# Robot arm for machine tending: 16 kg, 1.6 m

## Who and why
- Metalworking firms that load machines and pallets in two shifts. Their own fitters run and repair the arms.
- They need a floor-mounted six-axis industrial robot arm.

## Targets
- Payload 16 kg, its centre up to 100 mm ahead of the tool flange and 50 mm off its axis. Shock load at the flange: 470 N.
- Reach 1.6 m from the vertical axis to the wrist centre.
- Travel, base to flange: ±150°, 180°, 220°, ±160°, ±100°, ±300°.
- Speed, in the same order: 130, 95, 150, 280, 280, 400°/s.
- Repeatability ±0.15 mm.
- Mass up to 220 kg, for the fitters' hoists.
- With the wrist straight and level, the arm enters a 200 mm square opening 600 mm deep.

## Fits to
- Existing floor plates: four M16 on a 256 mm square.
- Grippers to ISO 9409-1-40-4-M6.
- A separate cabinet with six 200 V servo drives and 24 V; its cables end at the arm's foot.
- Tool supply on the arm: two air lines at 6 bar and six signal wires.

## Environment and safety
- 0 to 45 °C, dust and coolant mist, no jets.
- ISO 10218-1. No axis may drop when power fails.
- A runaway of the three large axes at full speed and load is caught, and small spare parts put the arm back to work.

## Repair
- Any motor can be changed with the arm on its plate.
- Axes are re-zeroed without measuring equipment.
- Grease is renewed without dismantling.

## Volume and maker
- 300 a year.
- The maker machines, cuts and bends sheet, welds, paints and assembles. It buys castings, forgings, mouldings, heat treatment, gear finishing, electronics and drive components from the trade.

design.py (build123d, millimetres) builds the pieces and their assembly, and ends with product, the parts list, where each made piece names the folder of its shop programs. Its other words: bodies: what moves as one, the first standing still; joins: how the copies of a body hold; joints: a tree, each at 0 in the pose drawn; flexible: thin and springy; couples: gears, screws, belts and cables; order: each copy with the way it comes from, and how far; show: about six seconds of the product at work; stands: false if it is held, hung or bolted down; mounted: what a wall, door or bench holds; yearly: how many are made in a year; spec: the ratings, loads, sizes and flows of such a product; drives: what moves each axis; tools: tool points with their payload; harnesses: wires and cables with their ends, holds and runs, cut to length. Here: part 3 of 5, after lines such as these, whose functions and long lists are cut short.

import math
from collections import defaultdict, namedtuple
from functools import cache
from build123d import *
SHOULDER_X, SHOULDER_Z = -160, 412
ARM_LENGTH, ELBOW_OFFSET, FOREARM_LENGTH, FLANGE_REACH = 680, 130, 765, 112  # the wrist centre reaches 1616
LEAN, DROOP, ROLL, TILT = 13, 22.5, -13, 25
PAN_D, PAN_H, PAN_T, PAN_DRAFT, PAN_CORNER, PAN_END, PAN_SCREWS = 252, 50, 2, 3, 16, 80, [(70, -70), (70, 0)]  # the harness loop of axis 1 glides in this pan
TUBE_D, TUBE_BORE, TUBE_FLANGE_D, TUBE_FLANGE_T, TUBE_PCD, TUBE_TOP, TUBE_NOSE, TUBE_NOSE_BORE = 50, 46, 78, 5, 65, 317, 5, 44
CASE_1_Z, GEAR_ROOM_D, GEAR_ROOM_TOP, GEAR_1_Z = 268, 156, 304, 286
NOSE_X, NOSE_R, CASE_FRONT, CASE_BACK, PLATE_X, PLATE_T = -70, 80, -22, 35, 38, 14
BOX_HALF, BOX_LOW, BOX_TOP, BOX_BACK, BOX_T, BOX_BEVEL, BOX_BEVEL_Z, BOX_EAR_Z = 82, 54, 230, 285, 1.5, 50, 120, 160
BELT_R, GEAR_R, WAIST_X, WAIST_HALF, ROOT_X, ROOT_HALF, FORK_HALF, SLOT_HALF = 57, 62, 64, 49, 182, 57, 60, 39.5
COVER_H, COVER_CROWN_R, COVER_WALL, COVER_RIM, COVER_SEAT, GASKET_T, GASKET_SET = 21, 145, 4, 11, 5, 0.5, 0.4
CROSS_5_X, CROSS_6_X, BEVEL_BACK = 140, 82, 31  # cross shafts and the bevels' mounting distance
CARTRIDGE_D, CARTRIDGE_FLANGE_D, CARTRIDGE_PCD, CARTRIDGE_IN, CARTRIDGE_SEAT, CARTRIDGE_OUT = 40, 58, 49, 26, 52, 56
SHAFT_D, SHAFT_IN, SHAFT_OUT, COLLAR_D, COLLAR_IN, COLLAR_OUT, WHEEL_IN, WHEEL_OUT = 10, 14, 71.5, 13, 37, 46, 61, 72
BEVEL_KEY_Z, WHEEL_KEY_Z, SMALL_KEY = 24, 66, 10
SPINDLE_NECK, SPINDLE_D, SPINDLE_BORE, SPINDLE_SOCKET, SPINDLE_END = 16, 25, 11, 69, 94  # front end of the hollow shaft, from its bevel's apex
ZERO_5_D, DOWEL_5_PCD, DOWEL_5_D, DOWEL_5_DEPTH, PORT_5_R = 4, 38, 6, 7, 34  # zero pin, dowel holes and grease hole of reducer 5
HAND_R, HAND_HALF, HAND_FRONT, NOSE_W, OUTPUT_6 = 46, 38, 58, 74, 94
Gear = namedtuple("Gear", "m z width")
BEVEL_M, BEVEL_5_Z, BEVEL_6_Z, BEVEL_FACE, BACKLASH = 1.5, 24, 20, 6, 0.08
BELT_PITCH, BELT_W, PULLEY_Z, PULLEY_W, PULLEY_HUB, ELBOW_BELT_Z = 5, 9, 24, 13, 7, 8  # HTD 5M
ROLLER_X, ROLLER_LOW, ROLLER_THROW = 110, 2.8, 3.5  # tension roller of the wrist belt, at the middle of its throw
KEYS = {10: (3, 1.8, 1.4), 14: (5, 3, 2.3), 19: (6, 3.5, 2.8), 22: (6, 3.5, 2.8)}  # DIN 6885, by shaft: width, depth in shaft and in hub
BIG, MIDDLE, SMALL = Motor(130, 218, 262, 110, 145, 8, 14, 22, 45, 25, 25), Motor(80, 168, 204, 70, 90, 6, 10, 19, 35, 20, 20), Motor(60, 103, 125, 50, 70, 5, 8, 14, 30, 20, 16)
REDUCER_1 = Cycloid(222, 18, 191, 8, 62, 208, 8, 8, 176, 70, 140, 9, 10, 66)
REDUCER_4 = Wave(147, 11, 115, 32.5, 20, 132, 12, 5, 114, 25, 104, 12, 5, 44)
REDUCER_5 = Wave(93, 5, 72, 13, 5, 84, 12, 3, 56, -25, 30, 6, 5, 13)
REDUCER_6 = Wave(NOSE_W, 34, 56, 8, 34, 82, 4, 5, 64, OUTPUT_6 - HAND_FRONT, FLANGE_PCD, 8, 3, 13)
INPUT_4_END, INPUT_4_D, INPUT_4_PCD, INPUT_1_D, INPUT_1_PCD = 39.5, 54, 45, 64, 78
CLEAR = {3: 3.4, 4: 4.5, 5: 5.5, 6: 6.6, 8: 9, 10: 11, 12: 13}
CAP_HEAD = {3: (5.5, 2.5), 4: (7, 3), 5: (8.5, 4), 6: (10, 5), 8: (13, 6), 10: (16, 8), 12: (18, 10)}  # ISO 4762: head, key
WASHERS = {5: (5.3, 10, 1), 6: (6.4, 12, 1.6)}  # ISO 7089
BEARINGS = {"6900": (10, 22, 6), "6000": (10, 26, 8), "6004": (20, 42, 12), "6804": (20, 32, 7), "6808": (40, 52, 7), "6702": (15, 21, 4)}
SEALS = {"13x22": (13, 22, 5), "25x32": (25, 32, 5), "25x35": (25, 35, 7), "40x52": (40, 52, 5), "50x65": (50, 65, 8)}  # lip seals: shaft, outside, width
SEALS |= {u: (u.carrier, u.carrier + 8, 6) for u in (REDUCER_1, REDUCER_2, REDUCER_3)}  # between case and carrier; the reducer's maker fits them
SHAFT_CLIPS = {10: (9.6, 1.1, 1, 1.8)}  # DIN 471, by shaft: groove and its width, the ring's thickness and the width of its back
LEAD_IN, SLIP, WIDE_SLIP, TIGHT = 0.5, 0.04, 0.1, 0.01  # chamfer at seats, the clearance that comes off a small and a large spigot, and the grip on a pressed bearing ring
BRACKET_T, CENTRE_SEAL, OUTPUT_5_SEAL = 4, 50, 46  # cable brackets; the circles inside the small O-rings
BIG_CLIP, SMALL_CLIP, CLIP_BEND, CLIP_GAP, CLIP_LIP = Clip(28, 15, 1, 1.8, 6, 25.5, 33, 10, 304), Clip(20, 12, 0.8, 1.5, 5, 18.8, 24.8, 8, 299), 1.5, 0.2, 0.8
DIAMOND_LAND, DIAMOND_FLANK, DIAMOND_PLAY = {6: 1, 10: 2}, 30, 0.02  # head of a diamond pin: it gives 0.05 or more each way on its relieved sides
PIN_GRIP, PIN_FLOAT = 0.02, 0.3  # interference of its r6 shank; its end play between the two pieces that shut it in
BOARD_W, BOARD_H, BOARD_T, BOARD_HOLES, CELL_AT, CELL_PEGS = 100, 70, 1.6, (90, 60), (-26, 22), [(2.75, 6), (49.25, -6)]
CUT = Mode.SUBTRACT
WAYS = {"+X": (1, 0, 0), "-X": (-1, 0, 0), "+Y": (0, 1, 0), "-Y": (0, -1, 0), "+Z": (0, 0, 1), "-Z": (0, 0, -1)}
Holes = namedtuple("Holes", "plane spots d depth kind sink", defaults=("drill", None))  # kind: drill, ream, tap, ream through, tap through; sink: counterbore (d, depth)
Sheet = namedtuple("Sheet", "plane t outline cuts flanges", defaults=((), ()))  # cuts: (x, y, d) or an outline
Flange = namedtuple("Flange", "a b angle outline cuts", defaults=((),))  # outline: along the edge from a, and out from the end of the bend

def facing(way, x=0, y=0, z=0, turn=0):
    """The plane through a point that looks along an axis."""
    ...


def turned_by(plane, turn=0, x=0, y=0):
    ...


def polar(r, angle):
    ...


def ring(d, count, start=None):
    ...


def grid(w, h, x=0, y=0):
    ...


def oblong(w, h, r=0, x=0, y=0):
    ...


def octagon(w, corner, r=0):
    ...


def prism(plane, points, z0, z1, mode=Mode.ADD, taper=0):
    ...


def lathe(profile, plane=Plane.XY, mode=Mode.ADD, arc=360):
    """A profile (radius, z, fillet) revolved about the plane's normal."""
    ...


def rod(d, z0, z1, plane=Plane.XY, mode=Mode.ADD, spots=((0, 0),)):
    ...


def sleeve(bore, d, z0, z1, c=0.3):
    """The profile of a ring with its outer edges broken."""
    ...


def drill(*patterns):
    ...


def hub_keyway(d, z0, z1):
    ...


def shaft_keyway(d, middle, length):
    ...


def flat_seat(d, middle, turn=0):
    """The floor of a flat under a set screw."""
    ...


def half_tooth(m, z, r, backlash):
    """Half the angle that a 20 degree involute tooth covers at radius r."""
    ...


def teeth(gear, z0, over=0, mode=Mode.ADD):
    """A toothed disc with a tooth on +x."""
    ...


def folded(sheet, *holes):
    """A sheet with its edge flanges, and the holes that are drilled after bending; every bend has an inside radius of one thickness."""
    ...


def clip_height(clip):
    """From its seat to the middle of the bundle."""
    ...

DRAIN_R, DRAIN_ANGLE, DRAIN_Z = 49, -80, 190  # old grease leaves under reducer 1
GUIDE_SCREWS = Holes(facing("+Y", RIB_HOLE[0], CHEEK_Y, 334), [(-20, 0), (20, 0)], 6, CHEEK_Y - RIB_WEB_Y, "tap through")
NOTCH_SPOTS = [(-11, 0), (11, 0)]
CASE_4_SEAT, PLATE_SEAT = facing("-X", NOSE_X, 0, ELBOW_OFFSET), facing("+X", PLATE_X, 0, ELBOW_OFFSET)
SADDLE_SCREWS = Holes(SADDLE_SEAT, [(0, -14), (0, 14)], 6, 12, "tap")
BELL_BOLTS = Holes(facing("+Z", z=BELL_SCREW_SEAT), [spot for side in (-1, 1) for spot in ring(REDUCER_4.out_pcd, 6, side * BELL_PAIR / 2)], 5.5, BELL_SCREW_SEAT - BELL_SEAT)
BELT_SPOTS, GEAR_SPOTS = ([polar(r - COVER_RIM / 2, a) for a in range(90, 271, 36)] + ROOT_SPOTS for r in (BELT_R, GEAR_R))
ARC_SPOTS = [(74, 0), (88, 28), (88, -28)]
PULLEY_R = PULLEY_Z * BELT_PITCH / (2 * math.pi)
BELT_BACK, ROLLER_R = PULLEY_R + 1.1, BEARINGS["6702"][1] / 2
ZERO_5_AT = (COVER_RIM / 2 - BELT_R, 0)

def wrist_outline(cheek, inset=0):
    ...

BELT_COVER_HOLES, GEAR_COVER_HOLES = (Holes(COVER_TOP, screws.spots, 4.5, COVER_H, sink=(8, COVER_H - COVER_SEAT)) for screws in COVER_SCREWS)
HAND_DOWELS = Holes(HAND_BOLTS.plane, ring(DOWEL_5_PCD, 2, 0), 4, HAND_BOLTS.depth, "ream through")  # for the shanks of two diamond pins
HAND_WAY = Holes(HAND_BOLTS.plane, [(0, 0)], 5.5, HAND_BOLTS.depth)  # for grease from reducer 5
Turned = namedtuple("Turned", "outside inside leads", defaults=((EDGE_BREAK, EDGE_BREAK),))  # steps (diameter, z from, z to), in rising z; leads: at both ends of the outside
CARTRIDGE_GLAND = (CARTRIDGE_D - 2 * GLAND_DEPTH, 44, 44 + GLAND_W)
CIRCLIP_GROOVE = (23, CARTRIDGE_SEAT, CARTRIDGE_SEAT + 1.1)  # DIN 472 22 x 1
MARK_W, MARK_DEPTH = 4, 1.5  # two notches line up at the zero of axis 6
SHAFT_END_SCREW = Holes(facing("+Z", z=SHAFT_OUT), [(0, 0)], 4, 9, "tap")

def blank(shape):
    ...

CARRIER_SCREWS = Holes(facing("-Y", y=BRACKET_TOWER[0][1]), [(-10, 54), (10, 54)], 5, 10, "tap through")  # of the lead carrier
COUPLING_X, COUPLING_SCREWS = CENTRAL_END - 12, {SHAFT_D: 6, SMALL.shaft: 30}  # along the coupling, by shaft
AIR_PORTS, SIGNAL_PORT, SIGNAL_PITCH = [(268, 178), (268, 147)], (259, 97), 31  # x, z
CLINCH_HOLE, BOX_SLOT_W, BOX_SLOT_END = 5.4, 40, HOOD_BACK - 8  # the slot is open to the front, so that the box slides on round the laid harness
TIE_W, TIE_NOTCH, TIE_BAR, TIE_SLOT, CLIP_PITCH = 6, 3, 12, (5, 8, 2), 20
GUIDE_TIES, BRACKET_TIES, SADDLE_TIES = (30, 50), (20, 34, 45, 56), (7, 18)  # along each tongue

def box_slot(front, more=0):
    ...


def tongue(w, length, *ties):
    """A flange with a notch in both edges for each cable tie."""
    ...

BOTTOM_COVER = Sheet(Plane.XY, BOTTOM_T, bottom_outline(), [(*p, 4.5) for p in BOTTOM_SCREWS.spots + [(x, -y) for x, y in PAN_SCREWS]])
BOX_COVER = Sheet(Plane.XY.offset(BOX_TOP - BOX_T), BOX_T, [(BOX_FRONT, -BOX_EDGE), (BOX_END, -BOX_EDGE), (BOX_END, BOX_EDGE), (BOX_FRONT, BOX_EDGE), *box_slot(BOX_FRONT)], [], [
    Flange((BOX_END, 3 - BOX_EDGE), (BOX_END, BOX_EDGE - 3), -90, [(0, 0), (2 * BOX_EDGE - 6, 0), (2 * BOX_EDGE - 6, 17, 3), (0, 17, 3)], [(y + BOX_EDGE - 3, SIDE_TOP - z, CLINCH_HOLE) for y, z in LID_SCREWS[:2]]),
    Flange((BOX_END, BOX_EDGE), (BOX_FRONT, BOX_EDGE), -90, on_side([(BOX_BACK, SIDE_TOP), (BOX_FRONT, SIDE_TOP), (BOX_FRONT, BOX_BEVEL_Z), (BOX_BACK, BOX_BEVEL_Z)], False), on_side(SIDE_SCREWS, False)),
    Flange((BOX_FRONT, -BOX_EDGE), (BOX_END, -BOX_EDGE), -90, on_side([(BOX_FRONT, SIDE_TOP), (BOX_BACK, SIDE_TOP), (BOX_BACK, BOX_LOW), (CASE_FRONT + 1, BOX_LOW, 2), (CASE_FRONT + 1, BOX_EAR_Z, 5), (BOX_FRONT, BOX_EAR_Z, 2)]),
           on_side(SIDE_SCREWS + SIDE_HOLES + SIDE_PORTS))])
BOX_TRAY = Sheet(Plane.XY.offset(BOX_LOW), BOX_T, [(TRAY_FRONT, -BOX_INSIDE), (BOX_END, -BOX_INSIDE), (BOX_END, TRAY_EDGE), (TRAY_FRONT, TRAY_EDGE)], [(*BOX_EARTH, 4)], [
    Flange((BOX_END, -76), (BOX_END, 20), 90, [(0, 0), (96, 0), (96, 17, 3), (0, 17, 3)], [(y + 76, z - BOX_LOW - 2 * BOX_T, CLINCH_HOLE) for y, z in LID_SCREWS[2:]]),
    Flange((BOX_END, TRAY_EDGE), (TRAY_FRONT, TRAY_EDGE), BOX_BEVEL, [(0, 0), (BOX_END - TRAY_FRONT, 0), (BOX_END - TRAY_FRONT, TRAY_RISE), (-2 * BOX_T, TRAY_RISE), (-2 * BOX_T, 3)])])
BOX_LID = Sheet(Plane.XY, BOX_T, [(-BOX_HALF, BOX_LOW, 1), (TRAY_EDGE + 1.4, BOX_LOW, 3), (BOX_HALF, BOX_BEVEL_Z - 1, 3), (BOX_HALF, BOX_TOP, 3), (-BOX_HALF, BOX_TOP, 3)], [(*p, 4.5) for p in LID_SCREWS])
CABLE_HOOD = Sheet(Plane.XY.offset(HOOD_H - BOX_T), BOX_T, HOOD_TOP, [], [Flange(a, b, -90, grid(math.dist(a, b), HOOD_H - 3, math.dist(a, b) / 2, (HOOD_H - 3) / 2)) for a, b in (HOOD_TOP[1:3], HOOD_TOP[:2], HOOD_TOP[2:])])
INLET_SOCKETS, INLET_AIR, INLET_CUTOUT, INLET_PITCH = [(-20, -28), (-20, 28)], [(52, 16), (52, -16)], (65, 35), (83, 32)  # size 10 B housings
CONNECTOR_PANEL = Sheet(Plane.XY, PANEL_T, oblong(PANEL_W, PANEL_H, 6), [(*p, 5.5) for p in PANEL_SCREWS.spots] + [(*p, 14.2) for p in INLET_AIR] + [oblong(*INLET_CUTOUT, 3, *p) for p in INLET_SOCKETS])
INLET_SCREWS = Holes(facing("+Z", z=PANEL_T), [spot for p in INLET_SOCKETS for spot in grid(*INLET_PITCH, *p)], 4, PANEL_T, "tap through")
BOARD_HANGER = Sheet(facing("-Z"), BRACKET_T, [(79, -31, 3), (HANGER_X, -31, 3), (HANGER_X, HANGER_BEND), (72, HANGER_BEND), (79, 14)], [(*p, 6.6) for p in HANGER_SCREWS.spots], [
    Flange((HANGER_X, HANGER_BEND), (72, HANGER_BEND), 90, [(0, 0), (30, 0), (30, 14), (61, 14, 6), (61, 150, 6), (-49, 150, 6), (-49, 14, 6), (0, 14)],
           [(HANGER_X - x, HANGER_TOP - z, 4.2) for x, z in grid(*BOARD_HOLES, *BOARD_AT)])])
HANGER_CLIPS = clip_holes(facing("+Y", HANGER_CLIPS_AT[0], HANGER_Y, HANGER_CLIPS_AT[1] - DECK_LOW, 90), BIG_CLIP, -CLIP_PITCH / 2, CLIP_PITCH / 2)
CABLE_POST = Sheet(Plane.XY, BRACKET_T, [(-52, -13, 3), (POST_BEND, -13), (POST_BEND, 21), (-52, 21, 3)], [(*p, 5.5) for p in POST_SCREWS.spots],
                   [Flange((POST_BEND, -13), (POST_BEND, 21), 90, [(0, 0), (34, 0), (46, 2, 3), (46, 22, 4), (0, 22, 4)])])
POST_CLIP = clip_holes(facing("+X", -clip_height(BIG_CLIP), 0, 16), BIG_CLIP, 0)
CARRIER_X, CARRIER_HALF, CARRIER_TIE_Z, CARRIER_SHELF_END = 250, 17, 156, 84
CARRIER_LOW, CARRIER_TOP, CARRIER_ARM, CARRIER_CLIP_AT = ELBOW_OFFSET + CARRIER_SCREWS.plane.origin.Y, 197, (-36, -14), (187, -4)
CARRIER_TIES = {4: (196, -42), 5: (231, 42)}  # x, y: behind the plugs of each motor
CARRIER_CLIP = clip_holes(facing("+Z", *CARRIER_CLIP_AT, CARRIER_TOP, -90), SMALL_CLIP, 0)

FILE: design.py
def carrier_sheet():
    low, high, start, half, (far, near) = CARRIER_LOW + BRACKET_T, CARRIER_TOP - 2 * BRACKET_T, CARRIER_X - BRACKET_T, CARRIER_HALF, CARRIER_ARM
    beside, wings, slots = (TIE_BAR + TIE_SLOT[0]) / 2, [], []
    for x, y in CARRIER_TIES.values():
        side, bar = math.copysign(1, y), abs(y) + TIE_BAR / 2
        edge = [(half, 11, 3), (bar + TIE_NOTCH, 11, 3), (bar + TIE_NOTCH, TIE_W / 2, 0), (bar, TIE_W / 2, 1)]
        wings.append([(half + side * u, start - x - way * side * v, r) for way in (1, -1) for u, v, r in edge[::way]])
        slots.append(oblong(*TIE_SLOT, half + y - side * beside, start - x))
    shelf = [(0, 0), (2 * half, 0), *wings[1], (2 * half, start - CARRIER_SHELF_END, 4), (0, start - CARRIER_SHELF_END, 4), *wings[0]]
    clip = start - CARRIER_CLIP_AT[0]
    arm = [(0, 0), (near - far, 0), (near - far, clip + 8, 4), (-18, clip + 8, 3), (-18, clip - 8, 3), (0, clip - 8, 3)]
    back = [(-half, low), (half, low), (half, CARRIER_TIE_Z + 9, 4), (near, CARRIER_TIE_Z + 9, 4), (near, high), (far, high), (far, 150, 10), (-half, 132, 10)]
    return Sheet(facing("+X", CARRIER_X), BRACKET_T, back, [oblong(*TIE_SLOT, side * beside, CARRIER_TIE_Z) for side in (-1, 1)], [
        Flange((near, high), (far, high), -90, arm),
        Flange((-half, low), (half, low), -90, shelf, slots + [(half + y, start - PLATE_X - PLATE_T - z, CLEAR[CARRIER_SCREWS.d]) for y, z in CARRIER_SCREWS.spots])])


LEAD_CARRIER = carrier_sheet()
CABLE_GUIDE = Sheet(Plane.XY, BRACKET_T, [(-28, -16), (28, -16), (28, 9, 3), (-28, 9, 3)], [(*p, 6.6) for p in GUIDE_SCREWS.spots], [Flange((-14, -16), (14, -16), 90, tongue(28, 72, *GUIDE_TIES))])
BRACKET_KNEE, BRACKET_ANGLE = 39, 38
CABLE_BRACKET = Sheet(Plane.XY, BRACKET_T, [(-21, -10, 3), (21, -10, 3), (21, 22), (14, BRACKET_KNEE - 6), (14, BRACKET_KNEE), (-14, BRACKET_KNEE), (-14, BRACKET_KNEE - 6), (-21, 22)], [(*p, 6.6) for p in NOTCH_SPOTS],
                      [Flange((14, BRACKET_KNEE), (-14, BRACKET_KNEE), BRACKET_ANGLE, tongue(28, 65, *BRACKET_TIES))])
CABLE_SADDLE = Sheet(Plane.XY, BRACKET_T, [(-72, -48), (-36, -48), (-36, -25, 4), (11, -25, 4), (11, 24, 4), (-52, 50, 4), (-72, 50, 4)], [(*p, 6.6) for p in SADDLE_SCREWS.spots],
                     [Flange((-72, -48), (-36, -48), 90, tongue(36, 26, *SADDLE_TIES))])

BELT_GASKET = Sheet(Plane.XY, GASKET_T, wrist_outline(BELT_R), [(0, 0, REDUCER_5.flange + 1), oblong(72, 82, 6, CROSS_5_X - 6)] + [(*p, 4.5) for p in BELT_SPOTS + ARC_SPOTS + [ZERO_5_AT]])
GEAR_GASKET = Sheet(Plane.XY, GASKET_T, wrist_outline(GEAR_R), [wrist_outline(GEAR_R, COVER_RIM)] + [(*p, 4.5) for p in GEAR_SPOTS])


def make_bottom_cover():
    return folded(BOTTOM_COVER)


def make_box_cover():
    return folded(BOX_COVER)


def make_box_tray():
    return folded(BOX_TRAY)


def make_box_lid():
    return folded(BOX_LID)


def make_cable_hood():
    return folded(CABLE_HOOD)


def make_connector_panel():
    return folded(CONNECTOR_PANEL, INLET_SCREWS)


def make_board_hanger():
    return folded(BOARD_HANGER, HANGER_CLIPS)


def make_cable_post():
    return folded(CABLE_POST, POST_CLIP)


def make_lead_carrier():
    return folded(LEAD_CARRIER, CARRIER_CLIP)


PAN_HOLES = Holes(facing("-Z"), [(x, -y) for x, y in PAN_SCREWS], 5, 2 * PAN_T)


def pan_flank(inset, top):
    r = PAN_D / 2 - inset
    return [(0, inset), (r, inset, PAN_CORNER - inset), (r + (top - inset) * math.tan(math.radians(PAN_DRAFT)), top)]


def make_glide_pan():
    """It keeps the loop off the cover and the cast wall, and is open toward the connector box."""
    with BuildPart() as pan:
        lathe(pan_flank(0, PAN_H) + pan_flank(PAN_T, PAN_H)[::-1])
        split(bisect_by=facing("-X", PAN_END))
        drill(PAN_HOLES)
    return pan.part


def make_cable_guide():
    return folded(CABLE_GUIDE)


def make_cable_bracket():
    return folded(CABLE_BRACKET)


def make_cable_saddle():
    return folded(CABLE_SADDLE)


def make_belt_gasket():
    return folded(BELT_GASKET)


def make_gear_gasket():
    return folded(GEAR_GASKET)


def make_battery_board():
    with BuildPart() as board:
        prism(Plane.XY, oblong(BOARD_W, BOARD_H), 0, BOARD_T)
        rod(3.2, 0, BOARD_T, mode=CUT, spots=grid(*BOARD_HOLES))
        rod(2.6, 0, BOARD_T, facing("+Z", *CELL_AT), CUT, CELL_PEGS)
    return board.part


# ======================================================================== Bought units
# Servo motors: flange on z = 0, shaft toward -z
def motor_room(m):
    """Bore of the housing, and the ends of stator, brake and encoder."""
    return round(0.78 * m.frame), (m.flange + 6, round(0.6 * m.body)), (round(0.66 * m.body), m.body - 12), (m.body + 1, m.length - 9)


def lead_sockets(m):
    if m is MIDDLE:
        return [facing("-Z", x, m.frame / 2 + 9.5, m.body + 12) for x in (-12, 10)]
    return [facing("+Y", 0, m.frame / 2 + 1, z) for z in (m.body - 9, m.body + 7)]  # in line, so that the plugs of motors 4 and 5 pass beside motor 6


def screw_heads(m, plane, spots):
    """Of the cap screws that a bought unit comes with."""
    head, key = CAP_HEAD[m]
    rod(head, 0, m, plane, spots=spots)
    for spot in spots:
        prism(turned_by(plane, 0, *spot), ring(key / math.cos(math.pi / 6), 6), 0.45 * m, m, CUT)


def make_motor_housing(m):
    room, w, cap = motor_room(m)[0], m.frame, 0.37 * m.frame if m is BIG else 0.46 * m.frame
    with BuildPart() as housing:
        prism(Plane.XY, oblong(w, w, 3), m.flange, m.body)
        for x, y in grid(w, w):
            prism(Plane.XY, oblong(w / 3 + 2, w / 3 + 2, m.screw, x, y), m.flange, m.body, CUT)
        for z in (0.62 * m.body, 0.92 * m.body):  # seams of the brake housing
            with BuildSketch(Plane.XY.offset(round(z))):
                Rectangle(w + 2, w + 2)
                Rectangle(w - 2, w - 2, mode=CUT)
            extrude(amount=1, mode=CUT)
        prism(Plane.XY, oblong(w, w, m.screw), 0, m.flange)
        lathe(sleeve(0, m.pilot - SLIP, -6 if m is BIG else -3, 1, LEAD_IN))
        prism(Plane.XY, octagon(2 * cap + 4, 0.62 * cap, 4), m.body, m.length - 10)
        step = [(cap, m.length - 3, 2), (0.8 * cap, m.length - 3), (0.76 * cap, m.length, 2)] if m is MIDDLE else [(cap, m.length - 3, 4), (0.66 * cap, m.length)]
        lathe([(0, m.length - 10), (cap, m.length - 10), *step, (0, m.length)])
        for way in {BIG: ["+Y"], MIDDLE: ["+X", "-X", "+Y", "-Y"], SMALL: []}[m]:  # sunk panels between the stator's edge ribs
            low, high = m.flange + 3, round(0.56 * m.body)
            prism(Plane((0, 0, (low + high) / 2), (0, 0, 1), WAYS[way]), oblong(high - low, round(0.5 * w), 2), w / 2 - 1.5, w / 2, CUT)
        if m is BIG:
            spots = ring(2 * cap + 4, 4)  # the encoder cap's screws lie in notches
            rod(9, m.body + 4, m.length, mode=CUT, spots=spots)
            screw_heads(3, facing("+Z", z=m.body + 4), spots)
            screw_heads(4, facing("+Z", z=m.body), grid(w - 14, 0.54 * w))
            face = facing("+Y", 0, w / 2, TERMINAL_Z)
            prism(face, oblong(*TERMINAL_COVER, 3), -1, 3)
            for side in (-1, 1):
                prism(face, oblong(4, TERMINAL_COVER[1], 1, side * (TERMINAL_COVER[0] / 2 + 8)), -1, 2)
            for z, rise in SOCKET_PADS:
                prism(facing("+Y", z=z), oblong(32, 28, 3), cap, rise)
        else:
            for mouth in lead_sockets(m):
                prism(mouth, oblong(22, 16 if m is SMALL else 22, 2), 0, -10)
                if m is MIDDLE:
                    rod(12, 0, M12_THREAD, mouth)
        rod(room, m.flange, m.body - 10, mode=CUT)
        rod(1.3 * cap, m.body, m.length - 7, mode=CUT)
        rod(m.shaft + 3.1, -6, m.body, mode=CUT)
        rod(CLEAR[m.screw], 0, m.flange, mode=CUT, spots=ring(m.pcd, 4))
        seal_groove(m.pilot)
    return housing.part


def shaft_end(m):
    return Holes(facing("-Z", z=-m.reach), [(0, 0)], 5 if m is SMALL else 6, 18)


def make_motor_rotor(m):
    room, stator, _, encoder = motor_room(m)
    with BuildPart() as rotor:
        lathe(sleeve(0, m.shaft, -m.reach, 0, LEAD_IN))
        rod(m.shaft + 3, -4, encoder[1])
        rod(0.56 * room, m.flange + 0.1, stator[1])
        rod(m.shaft + 9, m.body - 11.5, m.body - 10.1)
        shaft_keyway(m.shaft, 3 + m.key / 2 - m.reach, m.key)
        drill(shaft_end(m))
    return rotor.part


def make_ring(inside, outside, z0, z1, edge=0.3):
    with BuildPart() as part:
        lathe(sleeve(inside, outside, z0, z1, edge))
    return part.part


def make_washer(m):
    inside, outside, thick = WASHERS[m]
    return make_ring(inside, outside, 0, thick, 0.1)


def make_motor_stator(m):
    room, stator, _, _ = motor_room(m)
    return make_ring(0.56 * room + 1.5, room, *stator)


def make_motor_brake(m):
    room, _, brake, _ = motor_room(m)
    return make_ring(m.shaft + 4, room, *brake)


def make_motor_encoder(m):
    return make_ring(m.shaft + 4, min(48, 0.56 * m.frame), m.body, motor_room(m)[3][1])


SOCKET_PADS = [(140, 75), (236, 68)]  # power and encoder: from the flange, and from the shaft
TERMINAL_COVER, TERMINAL_Z, SOCKET_FLANGE, SOCKET_FLANGE_T = (52, 52), 186, 28, 3  # the cover between the sockets; their square flanges
SOCKET_RISE, SOCKET_REACH, PLUG_LENGTH, M12_THREAD, M12_LENGTH = 26, 34, 78, 9, 44


def make_socket_flange():
    with BuildPart() as flange:
        prism(Plane.XY, oblong(SOCKET_FLANGE, SOCKET_FLANGE, 3), 0, SOCKET_FLANGE_T)
        screw_heads(3, Plane.XY.offset(SOCKET_FLANGE_T), grid(SOCKET_FLANGE - 7, SOCKET_FLANGE - 7))
        rod(22, 0, SOCKET_FLANGE_T, mode=CUT)
    return flange.part


def make_angled_socket():
    """Stands on z = 0; its mouth looks along +y."""
    with BuildPart() as socket:
        lathe([(0, 0), (11, 0), (11, SOCKET_RISE + 12, 5), (0, SOCKET_RISE + 12)])
        lathe([(0, 0), (10.5, 0), (10.5, 16), (12.5, 16), (12.5, SOCKET_REACH - 10), (11.5, SOCKET_REACH - 10), (11.5, SOCKET_REACH), (0, SOCKET_REACH)], facing("+Y", z=SOCKET_RISE))
    return socket.part


def make_round_plug():
    with BuildPart() as plug:
        lathe([(11.5, 0), (13.5, 0), (13.5, 18), (12, 19), (12, 26), (13, 26), (13, 30), (12, 30), (12, 62), (10.5, 62), (10.5, PLUG_LENGTH - 2), (8, PLUG_LENGTH), (0, PLUG_LENGTH), (0, 10), (11.5, 10)])
        prism(Plane.XY, ring(26, 6), 63, 72)
    return plug.part


def make_sealed_plug():
    with BuildPart() as plug:
        lathe([(6, 0), (8, 0), (8, 12), (7, 12), (7, 14), (8.5, 14), (8.5, 32), (6, M12_LENGTH), (0, M12_LENGTH), (0, M12_THREAD + 1), (6, M12_THREAD + 1)])
    return plug.part


def seal_groove(pilot, z=0.75):
    lathe(grid(2.8, 1.5, pilot / 2 + 1.9, z), mode=CUT)


def make_o_ring(inside, cord=2):
    with BuildPart() as seal:
        Torus((inside + cord) / 2, cord / 2)
    return seal.part


def make_cycloid_case(u):
    with BuildPart() as case:
        lathe(sleeve(u.carrier + 0.1, u.body - WIDE_SLIP, -u.below, u.above, 1))
        lathe(sleeve(u.carrier + 0.1, u.flange, 0, u.thick, 1))
        rod(u.carrier + 6.1, 3.9, u.thick + 0.1, mode=CUT)  # races of the main bearing
        rod(SEALS[u][1], u.above - SEALS[u][2], u.above, mode=CUT)  # seat of the output seal
        rod(CLEAR[u.screw], 0, u.thick, mode=CUT, spots=ring(u.pcd, u.count))
        seal_groove(u.body)
    return case.part


def make_cycloid_carrier(u):
    passages = 2 * DRAIN_R if u is REDUCER_1 else CENTRE_SEAL - 12  # grease goes through beside the cranks
    with BuildPart() as carrier:
        lathe(sleeve(u.bore, u.carrier - WIDE_SLIP, 6 - u.below, u.face, 0.8))
        lathe(sleeve(u.bore, u.carrier + 6, 4, u.thick))
        rod(u.bore + 12, 6 - u.below, 13 - u.below, mode=CUT)
        if u is REDUCER_1:
            rod(u.bore + 6.1, 17.95, 26.05, mode=CUT)  # race of the input's bearing
        rod(u.out_screw, u.face - 2 * u.out_screw, u.face, mode=CUT, spots=ring(u.out_pcd, u.out_count))
        rod(8, -u.below, u.face, mode=CUT, spots=ring(passages, 3))
        rod(passages + 10, u.face - 2, u.face, mode=CUT)
        seal_groove(BIG.pilot if u is REDUCER_1 else CENTRE_SEAL, u.face - 0.75)
    return carrier.part


def make_hollow_input():
    top = CASE_1_Z - GEAR_1_Z
    with BuildPart() as shaft:
        lathe(sleeve(TUBE_D + 4, REDUCER_1.bore - 0.1, top + 4, 30))
        lathe(sleeve(TUBE_D + 4, REDUCER_1.bore + 6, 18, 26))
        lathe(sleeve(TUBE_D + 4, 92, top, top + 9))
        lathe(sleeve(TUBE_D + 4, INPUT_1_D - SLIP, top - 7, top + 1, LEAD_IN))
        rod(5, top, top + 9, mode=CUT, spots=ring(INPUT_1_PCD, 6))
    return shaft.part


def make_input_gear(m, u, length):
    """In the motor's frame: it bottoms on the shaft's end."""
    gear = Gear(1.5, 14, 14) if m is BIG else Gear(1.25, 14, 12)
    with BuildPart() as part:
        lathe(sleeve(6.6, m.shaft + 12, -m.reach - 4, -9, LEAD_IN))
        lathe(sleeve(6.6, u.bore - 1, gear.width - m.reach - length, -m.reach))
        teeth(gear, -m.reach - length)
        rod(6.6, -m.reach - length, 0, mode=CUT)
        rod(m.shaft, -m.reach, 0, mode=CUT)
        hub_keyway(m.shaft, -m.reach, 0)
    return part.part


def make_wave_4_case(u=REDUCER_4):
    with BuildPart() as case:
        lathe(sleeve(u.bore + 0.1, u.body - SLIP, -u.below, 1, 0.8))
        lathe(sleeve(u.bore + 0.1, u.flange, 0, u.thick))
        lathe(sleeve(u.bore + 0.1, u.output + 7, 1, u.above))
        rod(u.output + 0.1, 2, u.above, mode=CUT)
        seal_groove(u.body)
        rod(CLEAR[u.screw], 0, u.thick, mode=CUT, spots=ring(u.pcd, u.count))
    return case.part


def make_wave_4_output(u=REDUCER_4):
    with BuildPart() as output:
        lathe(sleeve(u.bore + 0.9, u.output - SLIP, 2.1, u.face, LEAD_IN))
        rod(u.out_screw, u.face - 2 * u.out_screw, u.face, mode=CUT, spots=BELL_BOLTS.spots)
    return output.part


def make_wave_4_input(u=REDUCER_4):
    with BuildPart() as shaft:
        lathe(sleeve(36, u.bore, -u.below - 1, u.face))
        lathe(sleeve(36, INPUT_4_D - SLIP, -INPUT_4_END, -u.below - 0.1))
        rod(4, -INPUT_4_END, 6.5 - INPUT_4_END, mode=CUT, spots=ring(INPUT_4_PCD, 6))
    return shaft.part


def make_wave_5_case(u=REDUCER_5):
    with BuildPart() as case:
        lathe(sleeve(u.bore + 0.1, u.body - SLIP, -u.below, 1, LEAD_IN))
        lathe(sleeve(u.bore + 0.1, u.flange, 0, u.thick))
        rod(u.output + 0.1, -u.below, 0, mode=CUT)
        rod(3, 0.5, u.thick, mode=CUT, spots=[(PORT_5_R, 0)])  # grease hole
        rod(2.5, 22, PORT_5_R, facing("+X", z=2), CUT)
        rod(3, 0, 3.5, mode=CUT, spots=[(22, 0)])
        rod(CLEAR[u.screw], 0, u.thick, mode=CUT, spots=ring(u.pcd, u.count))
    return case.part


def make_wave_5_output(u=REDUCER_5):
    with BuildPart() as output:
        lathe(sleeve(0, u.output - SLIP, u.face, -0.1, LEAD_IN))
        rod(50, -12, 0, mode=CUT)
        rod(u.out_screw, u.face, u.face + 2 * u.out_screw, mode=CUT, spots=ring(u.out_pcd, u.out_count))
        rod(DOWEL_5_D, u.face, u.face + DOWEL_5_DEPTH, mode=CUT, spots=HAND_DOWELS.spots)
        rod(HAND_WAY.d, u.face, 0, mode=CUT)
        seal_groove(OUTPUT_5_SEAL, u.face + 0.75)
    return output.part


def make_wave_5_input():
    """z from the middle of the wrist, as on a cross shaft."""
    with BuildPart() as shaft:
        rod(49, FORK_HALF - 17, FORK_HALF - 6.1)
        rod(REDUCER_5.bore, FORK_HALF - 7, WHEEL_IN)
        lathe(sleeve(0, SHAFT_D, WHEEL_IN - 1, SHAFT_OUT))
        shaft_keyway(SHAFT_D, WHEEL_KEY_Z, SMALL_KEY)
        drill(SHAFT_END_SCREW)
    return shaft.part


def make_wave_6_case(u=REDUCER_6):
    with BuildPart() as case:
        prism(Plane.XY, oblong(u.flange, u.flange, 9), 0, u.thick)
        chamfer(case.edges().group_by(Axis.Z)[-1], 1.5)
        lathe(sleeve(0, u.body - SLIP, -u.below, 1, LEAD_IN))
        rod(u.output + 0.1, 8, u.thick, mode=CUT)
        rod(u.bore + 0.1, -u.below, 8, mode=CUT)
        rod(26.04, -6.02, 6.02, mode=CUT)
        seal_groove(u.body)
        prism(Plane.XY, oblong(MARK_W, 2 * MARK_DEPTH, 0, 0, -u.flange / 2), u.thick - 8, u.thick, CUT)
        drill(Holes(facing("+Z", z=u.thick), ring(u.pcd, u.count), 5.5, u.thick, sink=(9.5, 9)))
    return case.part


def make_wave_6_bearing():
    return make_ring(REDUCER_6.bore + 0.04, 26, -6, 6)


def make_wave_6_output(u=REDUCER_6):
    with BuildPart() as output:
        lathe(sleeve(0, u.output, 8.1, u.face))
        lathe(sleeve(0, 20 - SLIP, u.face - 1, u.face + 4, LEAD_IN))
        rod(50, 8, 20, mode=CUT)
        rod(u.out_screw, u.face - 2 * u.out_screw, u.face, mode=CUT, spots=ring(u.out_pcd, u.out_count))
    return output.part


def make_wave_6_input():
    """z from axis 5."""
    with BuildPart() as shaft:
        lathe(sleeve(0, SHAFT_D, SHAFT_IN, BEVEL_BACK + 1))
        rod(REDUCER_6.bore, BEVEL_BACK, HAND_FRONT + 9)
        rod(49, HAND_FRONT + 8.1, HAND_FRONT + 19)
        shaft_keyway(SHAFT_D, BEVEL_KEY_Z, SMALL_KEY)
    return shaft.part


def make_bevel_gear(z, shaft):
    """A straight mitre gear: the apex at the origin, the hub toward +z, a tooth on +x."""
    r, s = BEVEL_M * z / 2, math.sqrt(0.5)
    k = 1 - BEVEL_FACE * s / r
    heights = [BEVEL_M * h for h in (-1.5, -0.8, -0.4, 0, 0.5, 1)]
    angles = [half_tooth(BEVEL_M, z / s, r / s + h, 2 * BACKLASH) for h in heights]
    flank = [((r / s + h) * math.cos(a) - r / s, (r / s + h) * math.sin(a)) for h, a in zip(heights, angles)]
    heel = [Vector(r + h * s, w, r - h * s) for h, w in flank + [(h, -w) for h, w in flank[::-1]]]
    tooth = Solid.make_loft([Wire.make_polygon([p * f for p in heel]) for f in (1, k)], ruled=True)
    root_r, root_z, hub = r - 1.3 * BEVEL_M * s, r + 1.3 * BEVEL_M * s, shaft / 2 + 6
    boss = 6.5 if shaft == SHAFT_D else SPINDLE_D / 2  # bears on the bearing's inner ring
    with BuildPart() as gear:
        lathe([(0, root_z * (k - 0.01)), (root_r * (k - 0.01), root_z * (k - 0.01)), (root_r * 1.01, root_z * 1.01), (hub, root_z + 1), (hub, BEVEL_BACK - 2.5), (boss, BEVEL_BACK - 2.5), (boss, BEVEL_BACK), (0, BEVEL_BACK)])
        with PolarLocations(0, z):
            add(tooth)
        rod(shaft, 0, BEVEL_BACK, mode=CUT)
        if shaft in KEYS:
            hub_keyway(shaft, 0, BEVEL_BACK)
        rod(4, 0, hub, facing("+Y", z=BEVEL_KEY_Z), CUT)
    return gear.part


def make_pulley(shaft, screws=(), flanged=True):
    """The wrist's pulleys are clamped by an end screw; the others have a hub toward -z, with set screws at the angles given."""
    with BuildPart() as pulley:
        rod(2 * PULLEY_R - 1.14, 0, PULLEY_W)
        rod(3.2, 0, PULLEY_W, mode=CUT, spots=ring(2 * PULLEY_R - 2.2, PULLEY_Z))
        for z in (0, PULLEY_W - 1.2) if flanged else ():
            rod(42, z, z + 1.2)
        if screws:
            rod(shaft + 10, -PULLEY_HUB, 0)
        else:
            rod(18, WHEEL_OUT - WHEEL_IN, PULLEY_W, mode=CUT)
        for turn in screws:
            rod(4, 0, 6, flat_seat(shaft, -PULLEY_HUB / 2, turn), CUT)
        rod(shaft, -PULLEY_HUB, PULLEY_W, mode=CUT)
        if shaft in KEYS:
            hub_keyway(shaft, -PULLEY_HUB, PULLEY_W)
    return pulley.part


def belt_line(centres, r, dip):
    """Round both pulleys, and under the tension roller if it dips."""
    if not dip:
        return oblong(centres + 2 * r, 2 * r, r, centres / 2)
    rise = lambda run: r * math.tan((math.pi / 2 + math.asin(r / math.hypot(run, r - dip)) - math.atan2(r - dip, run)) / 2)
    return [(-r, -r, r), (centres + r, -r, r), (centres + r, rise(centres - ROLLER_X), r), (ROLLER_X, r - dip, ROLLER_R), (-r, rise(ROLLER_X), r)]


def make_belt(centres, dip=0):
    with BuildPart() as belt:
        for r, mode in ((BELT_BACK, Mode.ADD), (PULLEY_R - 0.57, CUT)):
            prism(Plane.XY, belt_line(centres, r, dip), (PULLEY_W - BELT_W) / 2, (PULLEY_W + BELT_W) / 2, mode)
    return belt.part


def make_coupling():
    with BuildPart() as coupling:
        lathe([(SHAFT_D / 2, 0), (14, 0), (14, 11), (11, 12), (15, 14), (11, 16), (15, 18), (11, 20), (14, 21), (14, 38), (SMALL.shaft / 2, 38), (SMALL.shaft / 2, 13), (SHAFT_D / 2, 13)])
        hub_keyway(SHAFT_D, 0, 13)
        hub_keyway(SMALL.shaft, 13, 38)
        for z in COUPLING_SCREWS.values():
            rod(4, 0, 14, facing("+Y", z=z), CUT)
    return coupling.part


def make_bearing_ring(size, outer):
    d, big, w = BEARINGS[size]
    race = d + 0.32 * (big - d)
    return make_ring(race + 0.06, big, 0, w) - make_ring(0, big - 0.32 * (big - d), -1, 0.3, 0.1) - make_ring(0, big - 0.32 * (big - d), w - 0.3, w + 1, 0.1) if outer else make_ring(d, race, 0, w, 0.1)


def make_shaft_seal(size):
    """Drawn free: its lip and its rim stand into shaft and seat. The grease is on its +z side."""
    d, outside, w = SEALS[size]
    rim, wall = outside / 2 + 0.1, 1.5 if outside - d > 8 else 1
    with BuildPart() as seal:
        lathe([(d / 2 + 1, 0), (rim, 0), (rim, w), (rim - wall, w), (rim - wall, 1.5), (d / 2 + 1 + wall, 1.5), (d / 2 + 1 + wall, w - 1), (d / 2 - 0.2, w - 2)])
    return seal.part


def make_shaft_clip(d):
    """It tapers from its back to its gap."""
    groove, _, thick, back = SHAFT_CLIPS[d]
    with BuildPart() as clip:
        rod(groove + 1.5 * back, 0, thick, spots=[(0, back / 4)])
        rod(groove, 0, thick, mode=CUT)
        prism(Plane.XY, oblong(2, d, 0, 0, -d / 2), 0, thick, CUT)
    return clip.part


def make_grommet():
    """An edge strip round the slot in the box's roof; it ends behind the motor plate."""
    with BuildPart() as grommet:
        for more, z0, z1, mode in ((2.5, -1.2, 0, Mode.ADD), (0, 0, BOX_T, Mode.ADD), (2.5, BOX_T, BOX_T + 1.2, Mode.ADD), (-1.5, -1.2, BOX_T + 1.2, CUT)):
            prism(Plane.XY, box_slot(PLATE_X + PLATE_T + 1, more), z0, z1, mode)
    return grommet.part


def make_clip_band(c):
    """It lies on z = 0, with the bundle along y and the screw toward +x."""
    middle, leg = clip_height(c), 1.5 * c.t + CLIP_GAP
    r, bend = middle - c.t / 2, CLIP_BEND + c.t / 2
    fall = math.degrees(math.asin((middle - leg - bend) / (r + bend)))
    knee = polar(r + bend, fall)[0]
    with BuildPart() as band:
        with BuildLine(Plane.XZ) as path:
            Line((c.end, c.t / 2), (0, c.t / 2))
            CenterArc((0, middle), r, -90, -270 - fall)
            CenterArc((knee, leg + bend), bend, 180 - fall, 90 + fall)
            Line((knee, leg), (c.end, leg))
        with BuildSketch(facing("-X", c.end, 0, c.t / 2)):
            Rectangle(c.w, c.t)
        sweep(path=path.line)
        rod(WASHERS[c.screw][0], 0, leg + bend, mode=CUT, spots=[(c.reach, 0)])
        fillet(band.edges().filter_by(Axis.Z).group_by(Axis.X)[-1], 0.4 * c.w)
    return band.part


def make_clip_lining(c):
    """A channel that grips the band's edges; the screw presses its lips flat on the seat."""
    with BuildPart() as lining:
        with BuildSketch(Plane.YZ) as channel:
            with Locations((0, (c.t + c.rubber - CLIP_LIP) / 2)):
                Rectangle(c.w + 2.4, c.t + c.rubber + CLIP_LIP)
            with Locations((0, c.t / 2)):
                Rectangle(c.w + 0.1, c.t + 0.1, mode=CUT)
            with Locations((0, -0.5)):
                Rectangle(c.w - 4, 1.2, mode=CUT)
        extrude(amount=c.run)
        revolve(channel.sketch, Axis((0, 0, clip_height(c)), (0, 1, 0)), c.arc)
        split(bisect_by=Plane.XY)
    return lining.part


def make_circlip():
    with BuildPart() as clip:
        rod(CIRCLIP_GROOVE[0], 0, 1)
        rod(18.6, 0, 1, mode=CUT)
        prism(Plane.XY, oblong(5, 12, 0, 0, -8), 0, 1, CUT)
    return clip.part


def make_key(w, length):
    with BuildPart() as key:
        with BuildSketch():
            SlotOverall(length, w)
        extrude(amount=w)
        chamfer(key.faces().sort_by(Axis.Z)[0].edges() + key.faces().sort_by(Axis.Z)[-1].edges(), 0.2 if w < 5 else 0.3)
    return key.part


def make_diamond_pin(seat, d, step, top):
    """Its round shank fills its seat, whose mouth is at z = 0. Its head keeps two lands, so it locates along y and gives along x."""
    land, slope = DIAMOND_LAND[d], math.tan(math.radians(DIAMOND_FLANK))
    waist = land / 2 + slope * math.sqrt((d - DIAMOND_PLAY)**2 - land**2) / 2
    with BuildPart() as pin:
        blank(Turned([(seat.d + PIN_GRIP, -seat.depth, step), (d - DIAMOND_PLAY, step, top)], [], [(LEAD_IN, LEAD_IN)] * 2))
        with BuildPart(mode=CUT):
            rod(2 * d, step, top)
            prism(Plane.XY, [(waist, 0), (0, waist / slope), (-waist, 0), (0, -waist / slope)], step, top, CUT)
    return pin.part


def hexagon(flats, z0, z1, mode=Mode.ADD):
    prism(Plane.XY, ring(flats / math.cos(math.pi / 6), 6), z0, z1, mode)


def make_cap_screw(m, length):
    head, key = CAP_HEAD[m]
    with BuildPart() as screw:
        lathe([(0, -length), (m / 2, -length), (m / 2, 0), (head / 2, 0), (head / 2, 0.9 * m), (head / 2 - 0.1 * m, m), (0, m)])
        hexagon(key, 0.45 * m, m, CUT)
    return screw.part


def make_button_screw(m, length):
    with BuildPart() as screw:
        lathe([(0, -length), (m / 2, -length), (m / 2, 0), (0.95 * m, 0), (0.95 * m, 0.1 * m), (0.75 * m, 0.35 * m), (0.42 * m, 0.55 * m), (0, 0.55 * m)])
        hexagon({3: 2, 4: 2.5, 5: 3, 6: 4}[m], 0.15 * m, m, CUT)
    return screw.part


def make_set_screw(m, length):
    with BuildPart() as screw:
        lathe([(0, -length), (0.38 * m, -length), (m / 2, 0.12 * m - length), (m / 2, 0), (0, 0)])
        hexagon(m / 2, -0.4 * length, 0, CUT)
    return screw.part


def make_nut(m, flats, height):
    with BuildPart() as nut:
        hexagon(flats, 0, height)
        rod(m, 0, height, mode=CUT)
    return nut.part


def make_clinch_nut():
    with BuildPart() as nut:
        lathe([(2, -0.9), (CLINCH_HOLE / 2, -0.9), (CLINCH_HOLE / 2, 0), (3.95, 0), (3.95, 2), (2, 2)])
    return nut.part


def make_air_fitting():
    with BuildPart() as fitting:
        lathe([(0, -14), (7, -14), (7, 0), (6.5, 0), (6.5, 16), (8.5, 16), (8.5, 38), (7, 39), (7, 48), (0, 48)])
        hexagon(19, 0, 7)
        rod(4, -14, 48, mode=CUT)
    return fitting.part


def make_signal_socket():
    with BuildPart() as socket:
        prism(Plane.XY, oblong(39, 39, 4), -4, 0)
        lathe([(0, -12), (12, -12), (12, 0), (14, 0), (14, 11), (11, 11), (11, 3), (0, 3)])
        rod(3, -4, 0, mode=CUT, spots=grid(SIGNAL_PITCH, SIGNAL_PITCH))
    return socket.part


def make_inlet_socket():
    with BuildPart() as socket:
        prism(Plane.XY, oblong(93, 43, 4), 0, 4)
        prism(Plane.XY, oblong(73, 43, 5), 4, 28)
        prism(Plane.XY, oblong(66, 36, 3), 16, 28, CUT)
        prism(Plane.XY, oblong(INLET_CUTOUT[0] - 1, INLET_CUTOUT[1] - 1, 3), -8, 0)
        rod(4.5, 0, 4, mode=CUT, spots=grid(*INLET_PITCH))
        for side in (-1, 1):  # locking levers
            prism(Plane.XY, oblong(50, 2, 0, 0, side * 22.5), 12, 34)
    return socket.part


# ======================================================================== Where everything goes, in the order of assembly
TURRET = BASE = Location()

ARM = Pos(SHOULDER_X, 0, SHOULDER_Z) * Rot(0, LEAN, 0)
ELBOW = ARM * Pos(0, 0, ARM_LENGTH) * Rot(0, -LEAN - DROOP, 0)
FORE = ELBOW * Pos(0, 0, ELBOW_OFFSET) * Rot(ROLL, 0, 0)
PLATE = ELBOW * PLATE_SEAT.location
WRIST = FORE * Pos(-FOREARM_LENGTH, 0, 0)
HAND = WRIST * Rot(0, TILT, 0)
FLIP, HALF_TURN = Rot(180, 0, 0), Rot(0, 0, 180)
PLACES, BODIES, WHERE, JOINS, ORDER = defaultdict(list), defaultdict(list), {}, [], []


def point(frame, x=0, y=0, z=0):
    return [round(v, 4) for v in (frame * Pos(x, y, z)).position]


def heading(frame, x=0, y=0, z=1):
    return [round(v, 7) for v in ((frame * Pos(x, y, z)).position - frame.position).normalized()]


def up(z):
    return Pos(0, 0, z)


def place(piece, body, at):
    PLACES[piece].append(at)
    name = f"{piece}-{len(PLACES[piece])}"
    BODIES[body].append(name)
    WHERE[name] = at
    return name


def put(steps, piece, body, *places, way=1, travel=40, join=None):
    """Copies that come in along their own z (way -1: from the other side)."""
    names = [place(piece, body, at) for at in places]
    steps.append({"put": names, "from": heading(places[0], 0, 0, way) if way in (1, -1) else way, "travel": travel} if steps else {"put": names})
    if join:
        JOINS.extend([name, *join] for name in names)
    return names[0]


def put_unit(steps, parts, way, travel=80):
    names = [place(*part) for part in parts]
    steps.append({"put": names, "from": way, "travel": travel} if steps else {"put": names})
    return names


def put_group(steps, name, group, way, travel):
    steps += [{"group": name, "steps": group}, {"put": ["@" + name], "from": way, "travel": travel}]


def screws(steps, body, frame, holes, grip, length, kind="Cap screw", past=4):
    """Cap screws are of grade 12.9; on aluminium they get the torque of grade 8.8. All but the earth screws go in with medium thread locker, which also seals them."""
    put(steps, f"{kind} M{holes.d}x{length}", body, *[frame * holes.plane.location * Pos(x, y, grip) for x, y in holes.spots], travel=length + past)


def forearm_screws(frame, holes, grip, length):
    """They are laid against the forearm's tube and slid into their scallops, after their washers."""
    at = frame * holes.plane.location
    for x, y in holes.spots:
        path = [[round(far * v, 4) for v in way] for far, way in ((length + 50, heading(at)), (80, heading(at, x, y, 0)))]
        for piece, z in ((f"Painted washer M{holes.d}", grip), (f"Painted screw M{holes.d}x{length}", grip + WASHERS[holes.d][2])):
            ORDER.append({"put": [place(piece, "forearm", at * Pos(x, y, z))], "path": path})


def past_rib(steps):
    """These pieces come down between motor 1 and the turret's rib, and step aside into the rib's pocket."""
    for step in steps:
        travel = step.pop("travel")
        step["path"] = [[travel * v for v in step.pop("from")], [25, 0, 0], [0, -8, 0], [0, 0, 300]]


def plugs(steps, body, frame, ports, sunk=1):
    for port in ports:
        if "tap" in port.kind:
            put(steps, "Grease plug" if port.d == 10 else "Set screw M6x6", body, frame * port.plane.location * Pos(*port.spots[0], -sunk), travel=20)


def output_holes(u):
    return Holes(facing("+Z" if u.face > 0 else "-Z", z=u.face), BELL_BOLTS.spots if u is REDUCER_4 else ring(u.out_pcd, u.out_count), u.out_screw, 2 * u.out_screw, "tap")


def key(steps, body, shaft, d, z, length=SMALL_KEY):
    w, deep, _ = KEYS[d]
    put(steps, f"Key {w}x{length}", body, WHERE[shaft] * facing("+X", d / 2 - deep, 0, z, 90).location, travel=8)


def set_screw(steps, body, hub, d, z, m=4, length=5, turn=0):
    put(steps, f"Set screw M{m}x{length}", body, WHERE[hub] * Rot(0, 0, turn) * facing("+Y", 0, d / 2 + length, z).location, travel=length + 3)


def bearing(steps, size, at, inner, outer, way=1, travel=40):
    """inner, outer: the ring's body, its seat, and the join if it is not a press fit; glue is retaining compound. A ring without a seat slides."""
    rings = put_unit(steps, [(f"Bearing {size} inner", inner[0], at), (f"Bearing {size} outer", outer[0], at)], heading(at, 0, 0, way), travel)
    JOINS.extend([name, seat, *(join or ["press"])] for name, (_, seat, *join) in zip(rings, (inner, outer)) if seat)


def motor(m, at, body, rotor, turn=0, dry=False):
    """A motor with its key, as the start of a group."""
    steps, name = [], f"Motor {m.frame}"
    parts = [(f"{name} rotor", rotor, at * Rot(0, 0, turn))] + [(f"{name} {part}", body, at) for part in ("housing", "stator", "brake", "encoder")]
    shaft, housing = put_unit(steps, parts, None)[:2]
    key(steps, rotor, shaft, m.shaft, 3 + m.key / 2 - m.reach, m.key)
    if m is not SMALL:
        put(steps, "Motor cap", body, at * up(m.length), join=(housing, "glue"))
    if not dry:
        put(steps, f"O ring {m.pilot + 2}", body, at * up(0.75), way=-1, travel=60)
    return steps, shaft, housing


def motor_plugs(steps, housing, *swings):
    for (z, rise), swing in zip(SOCKET_PADS, swings):
        at = WHERE[housing] * facing("+Y", 0, rise, z, swing).location
        put_unit(steps, [("Motor socket", "turret", at), ("Motor socket flange", "turret", at * Rot(0, 0, -swing))], heading(at), 40)
        put(steps, "Motor plug", "turret", at * facing("+Y", 0, SOCKET_REACH - 10, SOCKET_RISE).location, travel=12)


def output_seal(n, u, body, at):
    """Its back is flush with the mouth of the case."""
    JOINS.append([f"Reducer {n} seal-1", f"Reducer {n} case-1", "press"])
    return f"Reducer {n} seal", body, at * up(u.above) * FLIP


def cycloid(steps, n, u, frame, holes, case_body, carrier_body, length, turn):
    at = frame * holes.plane.location
    put(steps, f"O ring {u.body + 2}", case_body, at * up(0.75))
    put_unit(steps, [(f"Reducer {n} case", case_body, at), (f"Reducer {n} carrier", carrier_body, at * Rot(0, 0, turn)), output_seal(n, u, case_body, at)], heading(at))
    screws(steps, case_body, frame, holes, u.thick, length, "Painted screw")
    put(steps, f"O ring {CENTRE_SEAL + 2}", carrier_body, at * up(u.face - 0.75))
    return at * Rot(0, 0, turn)


def gland_ring(steps, body, at, gland):
    """An O-ring that is stretched into its groove."""
    d, z0, z1 = gland
    steps.append({"put": [place(f"O ring {d - 1:g}", body, at * up((z0 + z1) / 2))], "in_place": "opened"})


def end_screw(steps, body, at):
    put(steps, "End washer", body, at * up(WHEEL_OUT))
    put(steps, "Button screw M4x8", body, at * up(WHEEL_OUT + 1))


def diamond_pin(steps, piece, body, at, spots, into):
    """A dowel on the first spot places a piece. This pin on the second clocks it, and turns its relieved side toward the dowel."""
    (x0, y0), (x1, y1) = spots
    put(steps, piece, body, at * Pos(x1, y1) * Rot(0, 0, math.degrees(math.atan2(y1 - y0, x1 - x0))), join=(into, "press"))


def cross_shaft(steps, body, holes, side, turn, bevel):
    """A shaft with its bearings and bevel gear in a cartridge, set into the fork."""
    group, seat = [], WRIST * side.offset(-FORK_HALF).location
    at = seat * Rot(0, 0, turn)
    shaft = put(group, "Cross shaft", body, at)
    cartridge = f"Bearing cartridge-{len(PLACES['Cross shaft'])}"
    bearing(group, "6900", at * up(BEVEL_BACK), (body, shaft), ("forearm", cartridge), -1)
    key(group, body, shaft, SHAFT_D, BEVEL_KEY_Z)
    put(group, "Bearing cartridge", "forearm", seat, way=-1, travel=60)  # a sleeve over the shaft backs the first bearing's outer ring
    bearing(group, "6900", at * up(COLLAR_OUT), (body, shaft), ("forearm", cartridge))  # pressed on both rings at once, with shaft and cartridge on the anvil
    put(group, "Circlip", "forearm", seat * up(CARTRIDGE_SEAT))
    put(group, "Seal 13x22", "forearm", seat * up(FORK_HALF - LEAD_IN) * FLIP, way=-1, join=(cartridge, "press"))
    put(group, "Hub spacer", body, at, join=(shaft, "glue"))  # it enters from the seal's back
    gland_ring(group, "forearm", seat, CARTRIDGE_GLAND)
    key(group, body, shaft, SHAFT_D, WHEEL_KEY_Z)
    set_screw(group, body, put(group, bevel, body, at, way=-1), SHAFT_D, BEVEL_KEY_Z)
    put_group(steps, body + " cartridge", group, heading(seat), 70)
    screws(steps, "forearm", WRIST, holes, CARTRIDGE_OUT - CARTRIDGE_SEAT, 12)
    return at
